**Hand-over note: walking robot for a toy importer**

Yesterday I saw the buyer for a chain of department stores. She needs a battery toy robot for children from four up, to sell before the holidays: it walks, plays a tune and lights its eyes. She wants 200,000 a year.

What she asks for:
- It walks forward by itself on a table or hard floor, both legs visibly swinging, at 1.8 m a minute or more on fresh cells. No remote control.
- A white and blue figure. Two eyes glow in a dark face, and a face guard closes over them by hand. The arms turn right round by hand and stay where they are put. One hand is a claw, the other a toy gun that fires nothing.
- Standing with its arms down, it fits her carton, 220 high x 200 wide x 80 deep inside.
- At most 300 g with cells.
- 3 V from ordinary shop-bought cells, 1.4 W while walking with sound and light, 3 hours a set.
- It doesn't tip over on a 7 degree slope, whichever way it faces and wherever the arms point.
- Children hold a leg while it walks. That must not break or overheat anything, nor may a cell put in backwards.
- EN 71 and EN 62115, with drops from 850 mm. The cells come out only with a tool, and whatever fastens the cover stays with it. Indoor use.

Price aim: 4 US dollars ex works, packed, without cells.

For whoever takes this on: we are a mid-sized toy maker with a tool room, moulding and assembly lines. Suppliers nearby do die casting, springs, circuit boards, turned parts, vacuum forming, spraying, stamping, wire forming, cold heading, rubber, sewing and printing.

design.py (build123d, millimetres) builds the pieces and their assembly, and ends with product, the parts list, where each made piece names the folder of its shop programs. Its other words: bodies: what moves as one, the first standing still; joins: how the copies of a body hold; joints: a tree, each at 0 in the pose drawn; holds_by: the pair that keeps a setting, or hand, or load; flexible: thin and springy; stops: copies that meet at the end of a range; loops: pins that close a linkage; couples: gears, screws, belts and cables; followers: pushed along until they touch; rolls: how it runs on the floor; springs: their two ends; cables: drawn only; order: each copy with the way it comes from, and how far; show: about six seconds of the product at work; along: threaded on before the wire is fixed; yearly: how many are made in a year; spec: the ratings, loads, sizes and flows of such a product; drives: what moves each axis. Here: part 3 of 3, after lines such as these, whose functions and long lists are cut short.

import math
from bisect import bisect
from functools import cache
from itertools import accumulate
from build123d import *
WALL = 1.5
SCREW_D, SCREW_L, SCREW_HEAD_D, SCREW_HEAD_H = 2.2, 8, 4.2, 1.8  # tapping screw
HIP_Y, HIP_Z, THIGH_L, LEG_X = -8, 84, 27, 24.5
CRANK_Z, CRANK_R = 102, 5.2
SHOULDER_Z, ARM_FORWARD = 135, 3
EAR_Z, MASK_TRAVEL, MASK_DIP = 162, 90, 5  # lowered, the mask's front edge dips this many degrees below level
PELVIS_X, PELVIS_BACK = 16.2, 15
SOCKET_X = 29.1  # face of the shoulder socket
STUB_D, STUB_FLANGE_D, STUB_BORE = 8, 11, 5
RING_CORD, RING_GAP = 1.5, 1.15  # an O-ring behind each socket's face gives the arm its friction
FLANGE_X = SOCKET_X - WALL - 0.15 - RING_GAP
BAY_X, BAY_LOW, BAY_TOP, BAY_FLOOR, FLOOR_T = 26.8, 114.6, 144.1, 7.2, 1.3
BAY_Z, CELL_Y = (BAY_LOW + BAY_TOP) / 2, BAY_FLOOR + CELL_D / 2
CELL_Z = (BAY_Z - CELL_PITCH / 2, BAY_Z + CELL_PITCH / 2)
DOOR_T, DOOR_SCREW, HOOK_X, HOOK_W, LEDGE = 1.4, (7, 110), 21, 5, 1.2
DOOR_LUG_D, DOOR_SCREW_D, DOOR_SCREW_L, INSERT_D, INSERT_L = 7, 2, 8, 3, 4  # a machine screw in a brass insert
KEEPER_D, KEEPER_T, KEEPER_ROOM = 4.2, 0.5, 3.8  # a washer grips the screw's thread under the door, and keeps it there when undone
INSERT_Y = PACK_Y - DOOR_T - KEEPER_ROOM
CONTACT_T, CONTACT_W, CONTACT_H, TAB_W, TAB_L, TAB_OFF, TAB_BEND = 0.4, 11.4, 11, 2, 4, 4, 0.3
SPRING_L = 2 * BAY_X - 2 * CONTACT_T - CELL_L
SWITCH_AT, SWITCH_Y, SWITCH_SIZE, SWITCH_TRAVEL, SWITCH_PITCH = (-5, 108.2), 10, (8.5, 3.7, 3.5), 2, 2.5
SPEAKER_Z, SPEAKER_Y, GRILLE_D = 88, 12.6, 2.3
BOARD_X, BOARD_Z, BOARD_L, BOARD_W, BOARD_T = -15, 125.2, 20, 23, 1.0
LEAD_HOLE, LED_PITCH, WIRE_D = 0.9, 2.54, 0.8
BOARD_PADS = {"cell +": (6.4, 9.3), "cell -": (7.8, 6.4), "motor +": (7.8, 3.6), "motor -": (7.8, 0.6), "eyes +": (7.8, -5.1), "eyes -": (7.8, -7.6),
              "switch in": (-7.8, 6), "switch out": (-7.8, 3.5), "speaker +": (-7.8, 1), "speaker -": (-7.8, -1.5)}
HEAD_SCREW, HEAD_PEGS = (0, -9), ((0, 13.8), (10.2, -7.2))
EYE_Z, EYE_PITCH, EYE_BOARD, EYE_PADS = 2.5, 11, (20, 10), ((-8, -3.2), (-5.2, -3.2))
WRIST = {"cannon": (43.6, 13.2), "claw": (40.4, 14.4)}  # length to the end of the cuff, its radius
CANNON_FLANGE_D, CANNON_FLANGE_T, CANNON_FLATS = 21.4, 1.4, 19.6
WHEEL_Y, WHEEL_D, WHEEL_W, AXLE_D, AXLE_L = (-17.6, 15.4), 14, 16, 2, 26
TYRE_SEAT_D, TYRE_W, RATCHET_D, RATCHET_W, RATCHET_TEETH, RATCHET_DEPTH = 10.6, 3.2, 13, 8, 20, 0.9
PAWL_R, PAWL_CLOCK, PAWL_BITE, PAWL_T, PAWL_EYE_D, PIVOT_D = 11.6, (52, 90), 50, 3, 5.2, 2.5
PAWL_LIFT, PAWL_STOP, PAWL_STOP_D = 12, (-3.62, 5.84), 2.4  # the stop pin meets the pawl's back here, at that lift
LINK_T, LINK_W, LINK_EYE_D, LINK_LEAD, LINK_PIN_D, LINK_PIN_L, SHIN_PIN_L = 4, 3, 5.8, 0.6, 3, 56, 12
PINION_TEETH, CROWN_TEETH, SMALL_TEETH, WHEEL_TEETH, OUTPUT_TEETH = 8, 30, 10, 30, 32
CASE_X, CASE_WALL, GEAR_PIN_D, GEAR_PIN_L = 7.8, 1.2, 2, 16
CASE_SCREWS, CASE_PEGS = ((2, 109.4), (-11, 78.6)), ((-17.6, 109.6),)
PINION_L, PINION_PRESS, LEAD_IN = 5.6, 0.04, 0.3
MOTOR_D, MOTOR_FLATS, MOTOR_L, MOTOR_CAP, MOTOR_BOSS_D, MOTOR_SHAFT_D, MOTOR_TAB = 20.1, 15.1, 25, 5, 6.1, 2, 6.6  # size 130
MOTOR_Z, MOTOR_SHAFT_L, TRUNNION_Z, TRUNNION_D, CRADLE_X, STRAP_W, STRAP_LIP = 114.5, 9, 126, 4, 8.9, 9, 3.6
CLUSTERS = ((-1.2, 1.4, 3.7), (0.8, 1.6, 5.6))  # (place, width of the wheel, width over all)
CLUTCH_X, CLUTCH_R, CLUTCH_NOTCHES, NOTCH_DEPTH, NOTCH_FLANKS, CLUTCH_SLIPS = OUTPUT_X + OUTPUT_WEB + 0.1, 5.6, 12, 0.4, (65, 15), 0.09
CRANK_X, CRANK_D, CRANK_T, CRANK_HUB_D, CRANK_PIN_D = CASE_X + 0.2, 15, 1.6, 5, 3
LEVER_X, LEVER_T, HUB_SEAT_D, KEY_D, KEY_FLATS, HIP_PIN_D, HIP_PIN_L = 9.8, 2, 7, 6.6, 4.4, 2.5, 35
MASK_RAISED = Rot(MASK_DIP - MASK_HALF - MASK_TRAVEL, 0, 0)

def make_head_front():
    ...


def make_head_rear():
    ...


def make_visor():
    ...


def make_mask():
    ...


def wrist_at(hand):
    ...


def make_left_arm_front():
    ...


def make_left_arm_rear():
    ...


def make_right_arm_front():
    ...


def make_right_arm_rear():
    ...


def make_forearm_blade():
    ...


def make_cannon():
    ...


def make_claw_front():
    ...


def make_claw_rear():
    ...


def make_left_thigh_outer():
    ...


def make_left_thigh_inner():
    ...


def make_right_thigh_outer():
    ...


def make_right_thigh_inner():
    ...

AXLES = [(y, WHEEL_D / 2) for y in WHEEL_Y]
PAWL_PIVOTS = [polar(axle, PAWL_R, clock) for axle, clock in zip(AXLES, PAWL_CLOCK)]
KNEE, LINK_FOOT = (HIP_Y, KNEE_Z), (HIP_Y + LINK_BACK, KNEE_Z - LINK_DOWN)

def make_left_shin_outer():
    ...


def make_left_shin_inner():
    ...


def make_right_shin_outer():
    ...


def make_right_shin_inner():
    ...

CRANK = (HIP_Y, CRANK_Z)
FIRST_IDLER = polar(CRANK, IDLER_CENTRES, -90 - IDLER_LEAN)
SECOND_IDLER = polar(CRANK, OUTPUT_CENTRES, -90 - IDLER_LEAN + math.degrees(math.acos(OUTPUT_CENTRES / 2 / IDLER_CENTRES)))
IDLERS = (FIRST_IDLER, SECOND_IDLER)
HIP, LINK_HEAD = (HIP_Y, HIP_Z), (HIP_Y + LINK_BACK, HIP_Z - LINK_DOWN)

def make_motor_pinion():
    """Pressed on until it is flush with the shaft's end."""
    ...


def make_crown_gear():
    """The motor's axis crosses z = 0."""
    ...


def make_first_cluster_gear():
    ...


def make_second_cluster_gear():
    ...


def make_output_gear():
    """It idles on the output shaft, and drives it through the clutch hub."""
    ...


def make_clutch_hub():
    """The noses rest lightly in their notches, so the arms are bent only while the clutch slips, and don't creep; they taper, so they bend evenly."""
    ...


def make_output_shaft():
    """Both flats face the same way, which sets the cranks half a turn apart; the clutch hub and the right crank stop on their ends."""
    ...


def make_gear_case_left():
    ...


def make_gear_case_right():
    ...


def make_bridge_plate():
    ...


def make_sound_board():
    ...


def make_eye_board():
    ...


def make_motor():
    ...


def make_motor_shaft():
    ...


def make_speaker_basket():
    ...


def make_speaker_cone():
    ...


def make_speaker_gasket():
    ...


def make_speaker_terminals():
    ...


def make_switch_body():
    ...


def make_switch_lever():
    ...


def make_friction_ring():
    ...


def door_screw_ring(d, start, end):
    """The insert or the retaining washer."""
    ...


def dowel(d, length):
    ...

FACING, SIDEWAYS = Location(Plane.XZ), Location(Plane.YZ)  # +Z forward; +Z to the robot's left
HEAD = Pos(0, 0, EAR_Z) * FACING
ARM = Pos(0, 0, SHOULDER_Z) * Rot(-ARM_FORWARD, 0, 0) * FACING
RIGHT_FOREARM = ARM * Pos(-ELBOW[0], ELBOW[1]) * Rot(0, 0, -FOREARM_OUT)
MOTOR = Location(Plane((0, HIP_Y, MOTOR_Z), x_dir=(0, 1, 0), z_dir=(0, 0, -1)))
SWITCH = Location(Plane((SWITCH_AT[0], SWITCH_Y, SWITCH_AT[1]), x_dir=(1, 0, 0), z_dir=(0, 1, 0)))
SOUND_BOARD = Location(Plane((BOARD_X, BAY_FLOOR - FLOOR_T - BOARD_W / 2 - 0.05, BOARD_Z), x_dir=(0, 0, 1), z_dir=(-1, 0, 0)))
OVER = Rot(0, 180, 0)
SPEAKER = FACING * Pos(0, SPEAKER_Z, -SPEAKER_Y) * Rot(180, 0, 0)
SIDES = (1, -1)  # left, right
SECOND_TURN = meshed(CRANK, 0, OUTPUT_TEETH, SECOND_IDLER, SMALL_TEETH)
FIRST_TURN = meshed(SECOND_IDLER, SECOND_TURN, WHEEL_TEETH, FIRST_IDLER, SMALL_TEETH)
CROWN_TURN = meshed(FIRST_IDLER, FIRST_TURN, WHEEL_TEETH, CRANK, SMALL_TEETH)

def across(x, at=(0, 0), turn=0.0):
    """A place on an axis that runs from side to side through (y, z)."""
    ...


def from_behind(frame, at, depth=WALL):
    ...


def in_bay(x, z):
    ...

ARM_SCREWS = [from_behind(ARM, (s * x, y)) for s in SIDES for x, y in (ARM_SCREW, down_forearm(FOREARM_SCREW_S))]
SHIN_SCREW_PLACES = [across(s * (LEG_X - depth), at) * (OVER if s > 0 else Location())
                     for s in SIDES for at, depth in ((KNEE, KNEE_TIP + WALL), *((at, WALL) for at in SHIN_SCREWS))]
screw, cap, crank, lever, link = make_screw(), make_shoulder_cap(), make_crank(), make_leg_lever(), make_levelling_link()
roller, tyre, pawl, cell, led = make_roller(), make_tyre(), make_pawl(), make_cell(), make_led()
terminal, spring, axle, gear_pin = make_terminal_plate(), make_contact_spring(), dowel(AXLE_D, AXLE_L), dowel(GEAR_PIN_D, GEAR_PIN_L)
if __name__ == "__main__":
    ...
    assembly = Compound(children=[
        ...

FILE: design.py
        from_behind(FACING, DOOR_SCREW, INSERT_Y) * door_screw_ring(INSERT_D, 0, -INSERT_L),  # Door insert-1
        from_behind(FACING, DOOR_SCREW, INSERT_Y) * door_screw_ring(KEEPER_D, 0, KEEPER_T),  # Retaining washer-1
        HEAD * make_head_front(),  # Head front-1
        HEAD * make_head_rear(),  # Head rear-1
        HEAD * make_visor(),  # Visor-1
        HEAD * MASK_RAISED * make_mask(),  # Mask-1
        HEAD * Pos(0, EYE_Z) * make_eye_board(),  # Eye board-1
        *[HEAD * Pos(s * EYE_PITCH / 2, EYE_Z, BOARD_T) * led for s in SIDES],  # Eye LED
        HEAD * Pos(0, EYE_Z, BOARD_T) * screw,  # Eye board screw-1
        from_behind(HEAD, HEAD_SCREW) * screw,  # Head screw-1
        ARM * make_left_arm_front(),  # Left arm front-1
        ARM * make_left_arm_rear(),  # Left arm rear-1
        ARM * make_right_arm_front(),  # Right arm front-1
        ARM * make_right_arm_rear(),  # Right arm rear-1
        *[ARM * side * Rot(-90, 0, 0) * cap for side in (Location(), OVER)],  # Shoulder cap
        *[across(s * (FLANGE_X + 0.04 + RING_GAP / 2), (0, SHOULDER_Z)) * make_friction_ring() for s in SIDES],  # Friction ring
        ARM * wrist_at("claw") * make_claw_front(),  # Claw front-1
        ARM * wrist_at("claw") * make_claw_rear(),  # Claw rear-1
        RIGHT_FOREARM * make_forearm_blade(),  # Forearm blade-1
        RIGHT_FOREARM * Pos(0, WALL + 0.7 + CANNON_FLANGE_T - WRIST["cannon"][0]) * Rot(90, 0, 0) * make_cannon(),  # Cannon-1
        *[place * screw for place in ARM_SCREWS],  # Arm screw
        across(LEG_X, HIP) * make_left_thigh_outer(),  # Left thigh outer-1
        across(LEG_X, HIP) * make_left_thigh_inner(),  # Left thigh inner-1
        across(-LEG_X, HIP) * make_right_thigh_outer(),  # Right thigh outer-1
        across(-LEG_X, HIP) * make_right_thigh_inner(),  # Right thigh inner-1
        across(LEG_X) * make_left_shin_outer(),  # Left shin outer-1
        across(LEG_X) * make_left_shin_inner(),  # Left shin inner-1
        across(-LEG_X) * make_right_shin_outer(),  # Right shin outer-1
        across(-LEG_X) * make_right_shin_inner(),  # Right shin inner-1
        *[place * screw for place in SHIN_SCREW_PLACES],  # Shin screw
        *[across(s * (LEG_X + WALL), HIP) * (OVER if s < 0 else Location()) * screw for s in SIDES],  # Hip screw
        *[across(s * LEG_X, LINK_HEAD) * link for s in SIDES],  # Levelling link
        *[across(s * LEG_X - SHIN_PIN_L / 2, LINK_FOOT) * dowel(LINK_PIN_D, SHIN_PIN_L) for s in SIDES],  # Shin pin
        *[across(s * LEG_X, at, clock) * roller for s in SIDES for at, clock in zip(AXLES, PAWL_CLOCK)],  # Roller
        *[across(s * LEG_X + end * (RATCHET_W + TYRE_W) / 2, at) * tyre for s in SIDES for at in AXLES for end in SIDES],  # Tyre
        *[across(s * LEG_X - AXLE_L / 2, at) * axle for s in SIDES for at in AXLES],  # Axle
        *[across(s * LEG_X, at, clock) * pawl for s in SIDES for at, clock in zip(PAWL_PIVOTS, PAWL_CLOCK)],  # Pawl
        SIDEWAYS * make_gear_case_left(),  # Gear case left-1
        SIDEWAYS * make_gear_case_right(),  # Gear case right-1
        *[across(WALL, at) * screw for at in CASE_SCREWS],  # Gear case screw
        MOTOR * make_motor(),  # Motor-1
        MOTOR * make_motor_shaft(),  # Motor shaft-1
        MOTOR * Pos(0, 0, MOTOR_SHAFT_L - PINION_L) * Rot(0, 0, -CROWN_TURN * CROWN_TEETH / PINION_TEETH) * make_motor_pinion(),  # Motor pinion-1
        across(0, CRANK, CROWN_TURN) * make_crown_gear(),  # Crown gear-1
        across(CLUSTERS[0][0], FIRST_IDLER, FIRST_TURN) * make_first_cluster_gear(),  # First cluster gear-1
        across(CLUSTERS[1][0], SECOND_IDLER, SECOND_TURN) * make_second_cluster_gear(),  # Second cluster gear-1

        *[across(-GEAR_PIN_L / 2, at) * gear_pin for at in IDLERS],  # Gear pin
        across(0, CRANK) * make_output_gear(),  # Output gear-1
        across(0, CRANK) * make_clutch_hub(),  # Clutch hub-1
        across(0, CRANK) * make_output_shaft(),  # Output shaft-1
        *[across(s * CRANK_X, CRANK) * Rot(90 - 90 * s, 0, 0) * crank for s in SIDES],  # Crank
        *[across(s * LEVER_X, HIP) * Rot(0, 90 - 90 * s, 0) * lever for s in SIDES],  # Leg lever
        across(-HIP_PIN_L / 2, HIP) * dowel(HIP_PIN_D, HIP_PIN_L),  # Hip pin-1
        across(-LINK_PIN_L / 2, LINK_HEAD) * dowel(LINK_PIN_D, LINK_PIN_L),  # Link pin-1
        *[in_bay(CONTACT_T - BAY_X, z) * terminal for z in CELL_Z],  # Terminal plate
        in_bay(BAY_X, CELL_Z[0]) * make_bridge_plate(),  # Bridge plate-1
        *[across(x, (CELL_Y, z)) * spring for x, z in zip((BAY_X - CONTACT_T - SPRING_L, CONTACT_T - BAY_X), CELL_Z)],  # Contact spring
        *[across(s * (BAY_X - CONTACT_T - SPRING_L), (CELL_Y, z)) * Rot(0, 90 + 90 * s, 0) * cell for s, z in zip(SIDES, CELL_Z)],  # Cell
        SWITCH * make_switch_body(),  # Switch body-1
        SWITCH * make_switch_lever(),  # Switch lever-1
        SPEAKER * make_speaker_basket(),  # Speaker basket-1
        SPEAKER * make_speaker_cone(),  # Speaker cone-1
        SPEAKER * make_speaker_gasket(),  # Speaker gasket-1
        SPEAKER * make_speaker_terminals(),  # Speaker terminals-1
        SOUND_BOARD * make_sound_board(),  # Sound board-1
    ])


def copies(name, *numbers):
    return [f"{name}-{n}" for n in numbers]


def point(x, at):
    return [x, *at]


def toward(spots):
    """The points of a wire on the frame, each with the way it runs there."""
    return [["frame", list(p), [b - a for a, b in zip(spots[max(k - 1, 0)], spots[min(k + 1, len(spots) - 1)])]] for k, p in enumerate(spots)]


def wire(colour, *spots):
    return {"d": WIRE_D, "finish": f"{colour} plastic", "through": toward(spots)}


def pad(name, off=0.0):
    """A pad of the sound board, and a point that far off it toward the gear case."""
    return tuple((SOUND_BOARD * Pos(*BOARD_PADS[name], -off if off >= 0 else BOARD_T - off)).position)


def eye_pad(k, off=0.0):
    return EYE_PADS[k][0], off, EAR_Z + EYE_Z + EYE_PADS[k][1]


def switch_pin(k):
    """The common pin (0), or the one (1) that the lever joins to it when it is pushed to the robot's left."""
    return SWITCH_AT[0] + k * SWITCH_PITCH, SWITCH_Y - 2.4, SWITCH_AT[1] + 0.2


def put(*names, way=None, travel=20):
    return {"put": list(names), "from": way, "travel": travel} if way else {"put": list(names)}


WHITE, BLUE = "#f2f2f5 plastic", "#1e9fdc plastic"
X, Y, Z = [1, 0, 0], [0, 1, 0], [0, 0, 1]
BACK_X, AHEAD, DOWN = [-1, 0, 0], [0, -1, 0], [0, 0, -1]
ARM_AHEAD, ARM_UP = list(Plane(ARM).z_dir), list(Plane(ARM).y_dir)
ARM_BEHIND = [-v for v in ARM_AHEAD]
LEGS = (("left", "Left", 1, 0), ("right", "Right", -1, 1))
FEET = [(f"{side} {end}", s, 2 * k + e) for side, _, s, k in LEGS for e, end in enumerate(("toe", "heel"))]
MOTOR_NAME = "small brushed DC motor 130, 3 V, 12000 rpm"
SWITCH_NAME = "slide switch SPDT, 8.5 x 3.7, 2 mm travel, lever 4"
SPEAKER_NAME = "small loudspeaker 28 x 5, 8 ohm, 0.5 W"
RATIO = CROWN_TEETH / PINION_TEETH * (WHEEL_TEETH / SMALL_TEETH) ** 2 * OUTPUT_TEETH / SMALL_TEETH
TAB_X, TAB_Y, TAB_TOP = 1.8 - BAY_X, BAY_FLOOR - FLOOR_T - CONTACT_T - 0.05, MOTOR_Z + MOTOR_L + 2

MADE = (
    ("ABS", WHITE, ("Torso front", "Torso rear", "Battery door", "Head front", "Head rear", "Left arm front", "Left arm rear", "Right arm front", "Right arm rear",
                    *(f"{side} {link} {half}" for side in ("Left", "Right") for link in ("thigh", "shin") for half in ("outer", "inner")),
                    "Gear case left", "Gear case right")),
    ("ABS", BLUE, ("Chest button", "Left gem", "Right gem", "Mask", "Shoulder cap", "Claw front", "Claw rear", "Forearm blade", "Cannon")),
    ("ABS", "#a9abae paint", ("Waist shield",)),
    ("PC", "#0c0e12 translucent plastic", ("Visor",)),
    ("acetal (POM)", "#e9e6da plastic", ("Motor pinion", "Crown gear", "First cluster gear", "Second cluster gear", "Output gear", "Clutch hub",
                                         "Crank", "Leg lever", "Levelling link", "Roller", "Pawl")),
    ("TPE", "black rubber", ("Tyre",)),
    ("cold-heading steel C10C", "nickel", ("Output shaft",)),
    ("steel DC01", "nickel", ("Terminal plate", "Bridge plate")),
    ("spring steel", "nickel", ("Contact spring",)),
    ("FR4", "green", ("Sound board",)),
    ("FR4", "black", ("Eye board",)))
PIECES = {name: {"folder": name.lower().replace(" ", "_"), "material": material, "finish": finish} for material, finish, names in MADE for name in names}
PIECES["Mask"]["flexible"] = True  # its cheeks spring over the ear pins
PIECES["Terminal plate"]["set"] = PIECES["Bridge plate"]["set"] = True  # their tabs are bent over after fitting


def leg_steps(side, name, s, k):
    inward = [-s, 0, 0]
    wheels = [{"group": f"{side} roller {n}", "steps": [put(f"Roller-{n}"), put(f"Tyre-{2 * n - 1}", way=X), put(f"Tyre-{2 * n}", way=BACK_X), put(f"Axle-{n}", way=X, travel=30)]}
              for n in (2 * k + 1, 2 * k + 2)]
    return [*wheels, {"group": f"{side} leg", "steps": [
        put(f"{name} shin outer-1"), *(put(f"@{side} roller {n}", way=inward, travel=30) for n in (2 * k + 1, 2 * k + 2)),
        put(*copies("Pawl", 2 * k + 1, 2 * k + 2), way=inward), put(f"{name} thigh outer-1", way=inward), put(f"Shin pin-{k + 1}", way=inward),
        put(f"Levelling link-{k + 1}", way=inward), put(f"{name} thigh inner-1", way=inward), put(f"{name} shin inner-1", way=inward, travel=30),
        put(*copies("Shin screw", 3 * k + 1, 3 * k + 2, 3 * k + 3), way=inward, travel=30)]}]


product = {
    "name": "Walking toy robot with lights and music",
    "yearly": 200000,
    "pieces": {
        **PIECES,
        **{f"{name} screw": {"bought": f"TAPPING {SCREW_D}x{SCREW_L}"} for name in ("Torso", "Eye board", "Head", "Arm", "Shin", "Hip", "Gear case")},
        "Door screw": {"bought": f"ISO7045 M{DOOR_SCREW_D}x{DOOR_SCREW_L}"},
        "Door insert": {"bought": f"INSERT M{DOOR_SCREW_D}x{INSERT_L}"},
        "Retaining washer": {"bought": f"nylon retaining washer for M{DOOR_SCREW_D} captive screws, {KEEPER_D} x {KEEPER_T}", "material": "PA6", "finish": "white plastic", "grams": 0.01},
        "Axle": {"bought": f"ISO2338 {AXLE_D}x{AXLE_L}"},
        "Gear pin": {"bought": f"ISO2338 {GEAR_PIN_D}x{GEAR_PIN_L}"},
        "Hip pin": {"bought": f"ISO2338 {HIP_PIN_D}x{HIP_PIN_L}"},
        "Shin pin": {"bought": f"ISO2338 {LINK_PIN_D}x{SHIN_PIN_L}"},
        "Link pin": {"bought": f"hardened and ground steel shaft {LINK_PIN_D} x {LINK_PIN_L}", "material": "bearing steel 100Cr6", "finish": "steel", "grams": 3.1},
        "Motor": {"bought": MOTOR_NAME, "material": "steel", "finish": "zinc steel", "grams": 16.6},
        "Motor shaft": {"bought": MOTOR_NAME, "material": "steel", "finish": "steel", "grams": 0.27},
        "Switch body": {"bought": SWITCH_NAME, "material": "zinc steel", "finish": "zinc steel", "grams": 0.25},
        "Switch lever": {"bought": SWITCH_NAME, "material": "pom", "finish": "black plastic", "grams": 0.04},
        "Speaker basket": {"bought": SPEAKER_NAME, "material": "zinc steel", "finish": "zinc steel", "grams": 5.2},
        "Speaker cone": {"bought": SPEAKER_NAME, "material": "paper or polyester film", "finish": "black", "grams": 0.16, "flexible": True},
        "Speaker gasket": {"bought": SPEAKER_NAME, "material": "grey board", "finish": "grey", "grams": 0.08},
        "Speaker terminals": {"bought": SPEAKER_NAME, "material": "epoxy board with solder pads", "finish": "green", "grams": 0.03},
        "Friction ring": {"bought": f"ORING {STUB_D}x{RING_CORD}", "material": "rubber NBR"},
        "Eye LED": {"bought": "LED 3", "finish": "clear"},
        "Cell": {"bought": "CELL AA", "grams": 23}},
    "bodies": {
        "frame": ["Torso rear-1"],
        "mask": ["Mask-1"],
        "left arm": ["Left arm front-1", "Left arm rear-1", "Shoulder cap-1", "Friction ring-1", "Claw front-1", "Claw rear-1", *copies("Arm screw", 1, 2)],
        "right arm": ["Right arm front-1", "Right arm rear-1", "Shoulder cap-2", "Friction ring-2", "Forearm blade-1", "Cannon-1", *copies("Arm screw", 3, 4)],
        "switch": ["Switch lever-1"],
        "rotor": ["Motor shaft-1", "Motor pinion-1"],
        "crown": ["Crown gear-1"],
        "first cluster": ["First cluster gear-1"],
        "second cluster": ["Second cluster gear-1"],
        "crank": ["Output shaft-1", "Clutch hub-1", "Output gear-1", *copies("Crank", 1, 2)],  # as one until the clutch slips
        **{f"{side} thigh": [f"{name} thigh outer-1", f"{name} thigh inner-1", f"Leg lever-{k + 1}", f"Hip screw-{k + 1}"] for side, name, s, k in LEGS},
        **{f"{side} link": [f"Levelling link-{k + 1}"] for side, name, s, k in LEGS},
        **{f"{side} foot": [f"{name} shin outer-1", f"{name} shin inner-1", f"Shin pin-{k + 1}", *copies("Axle", 2 * k + 1, 2 * k + 2),
                            *copies("Shin screw", 3 * k + 1, 3 * k + 2, 3 * k + 3)] for side, name, s, k in LEGS},
        **{f"{foot} wheel": [f"Roller-{n + 1}", *copies("Tyre", 2 * n + 1, 2 * n + 2)] for foot, s, n in FEET},
        **{f"{foot} pawl": [f"Pawl-{n + 1}"] for foot, s, n in FEET}},
    "joins": [  # trim is solvent bonded on its pegs, so that no small part comes off
        *([piece, "Torso front-1", "glue"] for piece in ("Chest button-1", "Left gem-1", "Right gem-1", "Waist shield-1")),
        *([piece, "Torso rear-1", "stake"] for piece in ("Terminal plate-1", "Terminal plate-2", "Bridge plate-1")),  # tabs bent over
        *([piece, "Torso rear-1", "glue"] for piece in ("Speaker gasket-1", "Switch body-1", "Sound board-1")),  # hot melt, in their seats
        ["Door insert-1", "Torso rear-1", "press"], ["Retaining washer-1", "Door screw-1", "press"],
        ["Contact spring-1", "Bridge plate-1", "solder"], ["Contact spring-2", "Terminal plate-2", "solder"],
        *([led, "Eye board-1", "solder"] for led in copies("Eye LED", 1, 2)),
        *([f"Shoulder cap-{k + 1}", f"{name} arm {half}-1", "glue"] for side, name, s, k in LEGS for half in ("front", "rear")),
        ["Visor-1", "Head front-1", "glue"], ["Forearm blade-1", "Right arm front-1", "glue"], ["Claw rear-1", "Claw front-1", "glue"],
        ["Motor pinion-1", "Motor shaft-1", "press"],
        *([piece, "Output shaft-1", "press"] for piece in ("Clutch hub-1", "Crank-1", "Crank-2")),  # on flats, up to shoulders
        *([pin, "Gear case right-1", "press"] for pin in ("Gear pin-1", "Gear pin-2", "Hip pin-1", "Link pin-1")),
        *([f"Shin pin-{k + 1}", f"{name} shin outer-1", "press"] for side, name, s, k in LEGS),
        *([f"Tyre-{2 * n + e}", f"Roller-{n + 1}", "press"] for foot, s, n in FEET for e in (1, 2))],  # stretched on
    "joints": [  # the cranks swing hips, knees and links 17 degrees each way; the shoulders turn right round
        {"name": "crank", "type": "hinge", "on": "frame", "moves": "crank", "at": point(0, CRANK), "axis": X},
        {"name": "second cluster", "type": "hinge", "on": "frame", "moves": "second cluster", "at": point(0, SECOND_IDLER), "axis": X},
        {"name": "first cluster", "type": "hinge", "on": "frame", "moves": "first cluster", "at": point(0, FIRST_IDLER), "axis": X},
        {"name": "crown", "type": "hinge", "on": "frame", "moves": "crown", "at": point(0, CRANK), "axis": X},
        {"name": "rotor", "type": "hinge", "on": "frame", "moves": "rotor", "at": [0, HIP_Y, MOTOR_Z], "axis": Z},
        *({"name": f"{side} hip", "type": "hinge", "on": "frame", "moves": f"{side} thigh", "at": point(s * PELVIS_X, HIP), "axis": X} for side, name, s, k in LEGS),
        *({"name": f"{side} knee", "type": "hinge", "on": f"{side} thigh", "moves": f"{side} foot", "at": point(s * LEG_X, KNEE), "axis": X} for side, name, s, k in LEGS),
        *({"name": f"{side} link", "type": "hinge", "on": "frame", "moves": f"{side} link", "at": point(s * LEG_X, LINK_HEAD), "axis": X} for side, name, s, k in LEGS),
        *({"name": f"{foot} wheel", "type": "hinge", "on": f"{foot.split()[0]} foot", "moves": f"{foot} wheel", "at": point(s * LEG_X, AXLES[n % 2]), "axis": X} for foot, s, n in FEET),
        *({"name": f"{foot} pawl", "type": "hinge", "on": f"{foot.split()[0]} foot", "moves": f"{foot} pawl", "at": point(s * LEG_X, PAWL_PIVOTS[n % 2]), "axis": X, "range": [-PAWL_LIFT, 1]}
          for foot, s, n in FEET),
        *({"name": f"{side} shoulder", "type": "hinge", "on": "frame", "moves": f"{side} arm", "at": [s * SOCKET_X, 0, SHOULDER_Z], "axis": BACK_X,
           "holds_by": [f"Friction ring-{k + 1}", "Torso front-1"]} for side, name, s, k in LEGS),
        {"name": "mask", "type": "hinge", "on": "frame", "moves": "mask", "at": [0, 0, EAR_Z], "axis": X, "range": [0, MASK_TRAVEL], "holds_by": ["Mask-1", "Head front-1"]},
        {"name": "switch", "type": "slide", "on": "frame", "moves": "switch", "at": [SWITCH_AT[0], SWITCH_Y + SWITCH_SIZE[2], SWITCH_AT[1]], "axis": X,
         "range": [0, SWITCH_TRAVEL], "holds_by": ["Switch lever-1", "Switch body-1"]}],
    "stops": [{"joint": "mask", "at": 0, "between": ["Mask-1", "Head rear-1"]}, {"joint": "mask", "at": MASK_TRAVEL, "between": ["Mask-1", "Head front-1"]},
              *({"joint": f"{foot} pawl", "at": -PAWL_LIFT, "between": [f"Pawl-{n + 1}", f"{foot.split()[0].title()} shin outer-1"]} for foot, s, n in FEET)],
    "loops": [
        *({"between": [f"{side} thigh", "crank"], "type": "slot", "at": [s * (LEVER_X + LEVER_T / 2), HIP_Y, CRANK_Z + s * CRANK_R], "axis": X, "along": Z} for side, name, s, k in LEGS),
        *({"between": [f"{side} link", f"{side} foot"], "at": point(s * LEG_X, LINK_FOOT), "axis": X} for side, name, s, k in LEGS)],
    "couples": [
        {"follows": "second cluster", "drive": "crank", "ratio": -OUTPUT_TEETH / SMALL_TEETH, "between": ["Second cluster gear-1", "Output gear-1"]},
        {"follows": "first cluster", "drive": "second cluster", "ratio": -WHEEL_TEETH / SMALL_TEETH, "between": ["First cluster gear-1", "Second cluster gear-1"]},
        {"follows": "crown", "drive": "first cluster", "ratio": -WHEEL_TEETH / SMALL_TEETH, "between": ["Crown gear-1", "First cluster gear-1"]},
        {"follows": "rotor", "drive": "crown", "ratio": CROWN_TEETH / PINION_TEETH, "between": ["Motor pinion-1", "Crown gear-1"]}],
    "followers": [{"joint": f"{foot} pawl", "between": [f"Pawl-{n + 1}", f"Roller-{n + 1}"], "toward": 1} for foot, s, n in FEET],
    # at 3 V the motor gives 0.7 mN m at 8500 rpm, and the four stages pass 65 % of it; stalled on sagging cells it would give the crank 0.16 N m,
    # but the clutch slips first, so a held leg neither stalls the motor nor overloads teeth, levers or keys
    "drives": [{"joint": "crank", "by": ["Motor-1", "Motor shaft-1"], "rated": round(0.0007 * RATIO * 0.65, 3), "peak": CLUTCH_SLIPS, "speed": round(8500 * 6 / RATIO)}],
    "rolls": {"along": AHEAD, "wheels": [[f"{foot} wheel", f"Tyre-{2 * n + 1}"] for foot, s, n in FEET]},
    "springs": [{"copy": f"Contact spring-{k + 1}", "from": ["frame", [s * (BAY_X - CONTACT_T), CELL_Y, z]], "to": ["frame", [s * (BAY_X - CONTACT_T - SPRING_L), CELL_Y, z]]}
                for k, (s, z) in enumerate(zip(SIDES, CELL_Z))],
    # One rail: 3 V from two AA cells in series; about 0.5 A walking with sound and light, up to 1.1 A while the clutch slips, 1.6 A for a moment at the start.
    # Terminal plates -> sound board -> resettable fuse (holds 0.75 A) -> a MOSFET that blocks reversed cells.
    # The motor (0.3 to 0.45 A walking, 1.35 A jammed) has a fuse of its own, which holds 0.5 A and trips by 1 A, and runs over a MOSFET.
    # The slide switch, the only stop, feeds that MOSFET's gate, the voice chip, the speaker (0.22 A at its peaks, half of that on average) and the eye
    # board (40 mA); the chip works speaker and eyes through a transistor each. All wire is AWG 28, soldered at both ends, with hot melt over each joint.
    "cables": [
        wire("red", (TAB_X, TAB_Y, CELL_Z[0] + TAB_OFF), (-23.4, 4, 126.4), (-21, 3.6, 129), (-19, 3.65, 131.2), pad("cell +", -1.2), pad("cell +", -0.01)),
        wire("black", (TAB_X, TAB_Y, CELL_Z[1] + TAB_OFF), (-23, 3.9, 140.2), (-21.4, 2.4, 137), (-19.6, 1, 133.8), pad("cell -", -1.2), pad("cell -", -0.01)),
        wire("red", pad("switch in"), pad("switch in", 1), (-11.4, 2.2, 116.8), (-10.3, 4.6, 113.8), (-8.8, 6.8, 111), (-6.3, 7.4, 109.9), switch_pin(0)),
        wire("red", pad("switch out"), pad("switch out", 1), (-11.2, -0.6, 116.8), (-9.5, 3.4, 115.2), (-8.7, 5, 113.2), (-7.4, 6.3, 111.9), (-4.5, 7.2, 111.3), switch_pin(1)),
        *(wire("yellow", pad(name), pad(name, 1), (x, y, z), (x, 3.6, 114.2), (x + 0.7, 6.4, 110.6), (x + 1.4, 8, 105), (x + 4.8, 7.6, height), (end, SPEAKER_Y - 3.9, SPEAKER_Z + 8.9))
          for name, x, y, z, height, end in (("speaker +", -11.5, -2.4, 115.4, 101.4, 1.4), ("speaker -", -12.5, -4.8, 115, 100.2, -1.4))),
        *(wire(colour, pad(name), pad(name, 1), *way, (-5.8, end, 140.8), (-1, end, TAB_TOP)) for colour, name, end, way in (
            ("red", "motor +", HIP_Y + MOTOR_TAB, ((-10.8, -1.8, 134.6), (-8.8, -1.5, 138.6))),
            ("black", "motor -", HIP_Y - MOTOR_TAB, ((-11.2, -7.4, 133.2), (-9.9, -12, 134.6), (-8.8, -14.4, 138.4))))),
        *(wire(colour, pad(name), pad(name, 1), *way, eye_pad(k, 1.2), eye_pad(k)) for colour, name, k, way in (
            ("blue", "eyes +", 0, ((-11.6, -9.4, 134.8), (-10.2, -6, 137.6), (-9.2, -2.4, 140.4), (-6, 0.4, 141.2), (-3.3, 0.9, 143.2), (-3.5, 0.9, 147.8), (-7.4, 1.6, 151.6),
                                   (-9.4, 3, 157), (-8.4, 3, 160.6))),
            ("white", "eyes -", 1, ((-11.6, -11.9, 135.2), (-10.3, -7.6, 139), (-8.8, -3.6, 141.8), (-5.2, -1.2, 142), (-2.6, -0.4, 143.6), (-2.5, 0.2, 147.8), (-4.5, 2.6, 152),
                                    (-3.7, 3.4, 156.6), (-4.4, 3, 160.2)))))],
    "order": [
        *(step for leg in LEGS for step in leg_steps(*leg)),
        {"group": "motor", "steps": [put("Motor-1", "Motor shaft-1"), put("Motor pinion-1", way=DOWN)]},
        {"group": "output", "steps": [put("Output shaft-1"), put("Clutch hub-1", way=X), put("Output gear-1", way=BACK_X)]},
        {"group": "drive", "steps": [
            put("Gear case right-1"), put("Gear pin-1", "Gear pin-2", "Hip pin-1", "Link pin-1", way=X, travel=45), put("Crown gear-1", way=X, travel=40),
            put("First cluster gear-1", way=X, travel=40), put("Second cluster gear-1", way=X, travel=40), put("@motor", way=X, travel=40), put("@output", way=X, travel=40),
            put("Gear case left-1", way=X, travel=40), put(*copies("Gear case screw", 1, 2), way=X),
            *(step for side, name, s, k in LEGS for step in (
                put(f"Crank-{k + 1}", way=[s, 0, 0]), put(f"Leg lever-{k + 1}", way=[s, 0, 0]), put(f"@{side} leg", way=[s, 0, 0], travel=30), put(f"Hip screw-{k + 1}", way=[s, 0, 0])))]},
        {"group": "claw", "steps": [put("Claw rear-1"), put("Claw front-1", way=ARM_AHEAD)]},
        {"group": "left arm", "steps": [put("Left arm front-1"), put("@claw", way=ARM_BEHIND, travel=30), put("Left arm rear-1", way=ARM_BEHIND, travel=30),
                                        put(*copies("Arm screw", 1, 2), way=ARM_BEHIND, travel=30), put("Shoulder cap-1", way=ARM_UP), put("Friction ring-1", way=BACK_X)]},
        {"group": "right arm", "steps": [put("Right arm front-1"), put("Forearm blade-1", way=ARM_AHEAD), put("Cannon-1", way=ARM_BEHIND, travel=30),
                                         put("Right arm rear-1", way=ARM_BEHIND, travel=30), put(*copies("Arm screw", 3, 4), way=ARM_BEHIND, travel=30),
                                         put("Shoulder cap-2", way=ARM_UP), put("Friction ring-2", way=X)]},
        {"group": "eyes", "steps": [put("Eye board-1"), put(*copies("Eye LED", 1, 2), way=AHEAD)]},
        {"group": "face", "steps": [put("Head front-1"), put("Visor-1", way=Y, travel=25)]},
        {"group": "head", "steps": [put("Head rear-1"), put("@eyes", way=AHEAD), put("Eye board screw-1", way=AHEAD), put("@face", way=AHEAD, travel=30),
                                    put("Head screw-1", way=Y, travel=30), put("Mask-1", way=[0, 1, 1], travel=35)]},
        {"group": "chest", "steps": [put("Torso front-1"), put("Chest button-1", "Left gem-1", "Right gem-1", "Waist shield-1", way=AHEAD)]},
        {"group": "bridge", "steps": [put("Bridge plate-1"), put("Contact spring-1", way=BACK_X)]},
        {"group": "minus", "steps": [put("Terminal plate-2"), put("Contact spring-2", way=X)]},
        put("Torso rear-1"), put("Door insert-1", way=Y), put("Terminal plate-1", way=Y, travel=25), put("@minus", way=Y, travel=25), put("@bridge", way=Y, travel=25),
        put("Switch body-1", "Switch lever-1", way=AHEAD, travel=25),
        put("Speaker basket-1", "Speaker cone-1", "Speaker gasket-1", "Speaker terminals-1", way=AHEAD, travel=25),
        put("@drive", way=AHEAD, travel=70), put("@head", way=AHEAD, travel=60),
        put("Sound board-1", way=AHEAD, travel=30),  # its wires are soldered while it is still outside the shell
        put("@left arm", way=AHEAD, travel=60), put("@right arm", way=AHEAD, travel=60),
        put("@chest", way=AHEAD, travel=50), put(*copies("Torso screw", 1, 2, 3, 4), way=Y, travel=30),
        {"put": ["Cell-2"], "path": [[0, 3, 0], [0, 0, -1.4], [0, 22, 0]]}, put("Cell-1", way=Y, travel=25), put("Retaining washer-1", way=Y),
        {"put": ["Battery door-1"], "path": [[0, 0, -1.3], [0, 15, 0]]}, put("Door screw-1", way=Y)],
    "show": [
        {"move": {"mask": MASK_TRAVEL}, "seconds": 0.7}, {"move": {"mask": 0}, "seconds": 0.7},
        {"move": {"switch": SWITCH_TRAVEL}, "seconds": 0.3}, {"light": True, "seconds": 0.4},
        {"move": {"crank": 720, "roll": 52, "left shoulder": 35, "right shoulder": 80}, "seconds": 1.6, "steady": True},
        {"move": {"crank": 1440, "roll": 104, "left shoulder": 170, "right shoulder": -20}, "seconds": 1.6, "steady": True},
        {"move": {"crank": 1800, "roll": 130, "left shoulder": 0, "right shoulder": 0}, "seconds": 0.8, "steady": True}],
    "spec": {"grams": 216, "size": [142, None, 182], "volts": 3, "watts": 1.4, "run_hours": 3, "use": "toy", "drop_mm": 850},
}
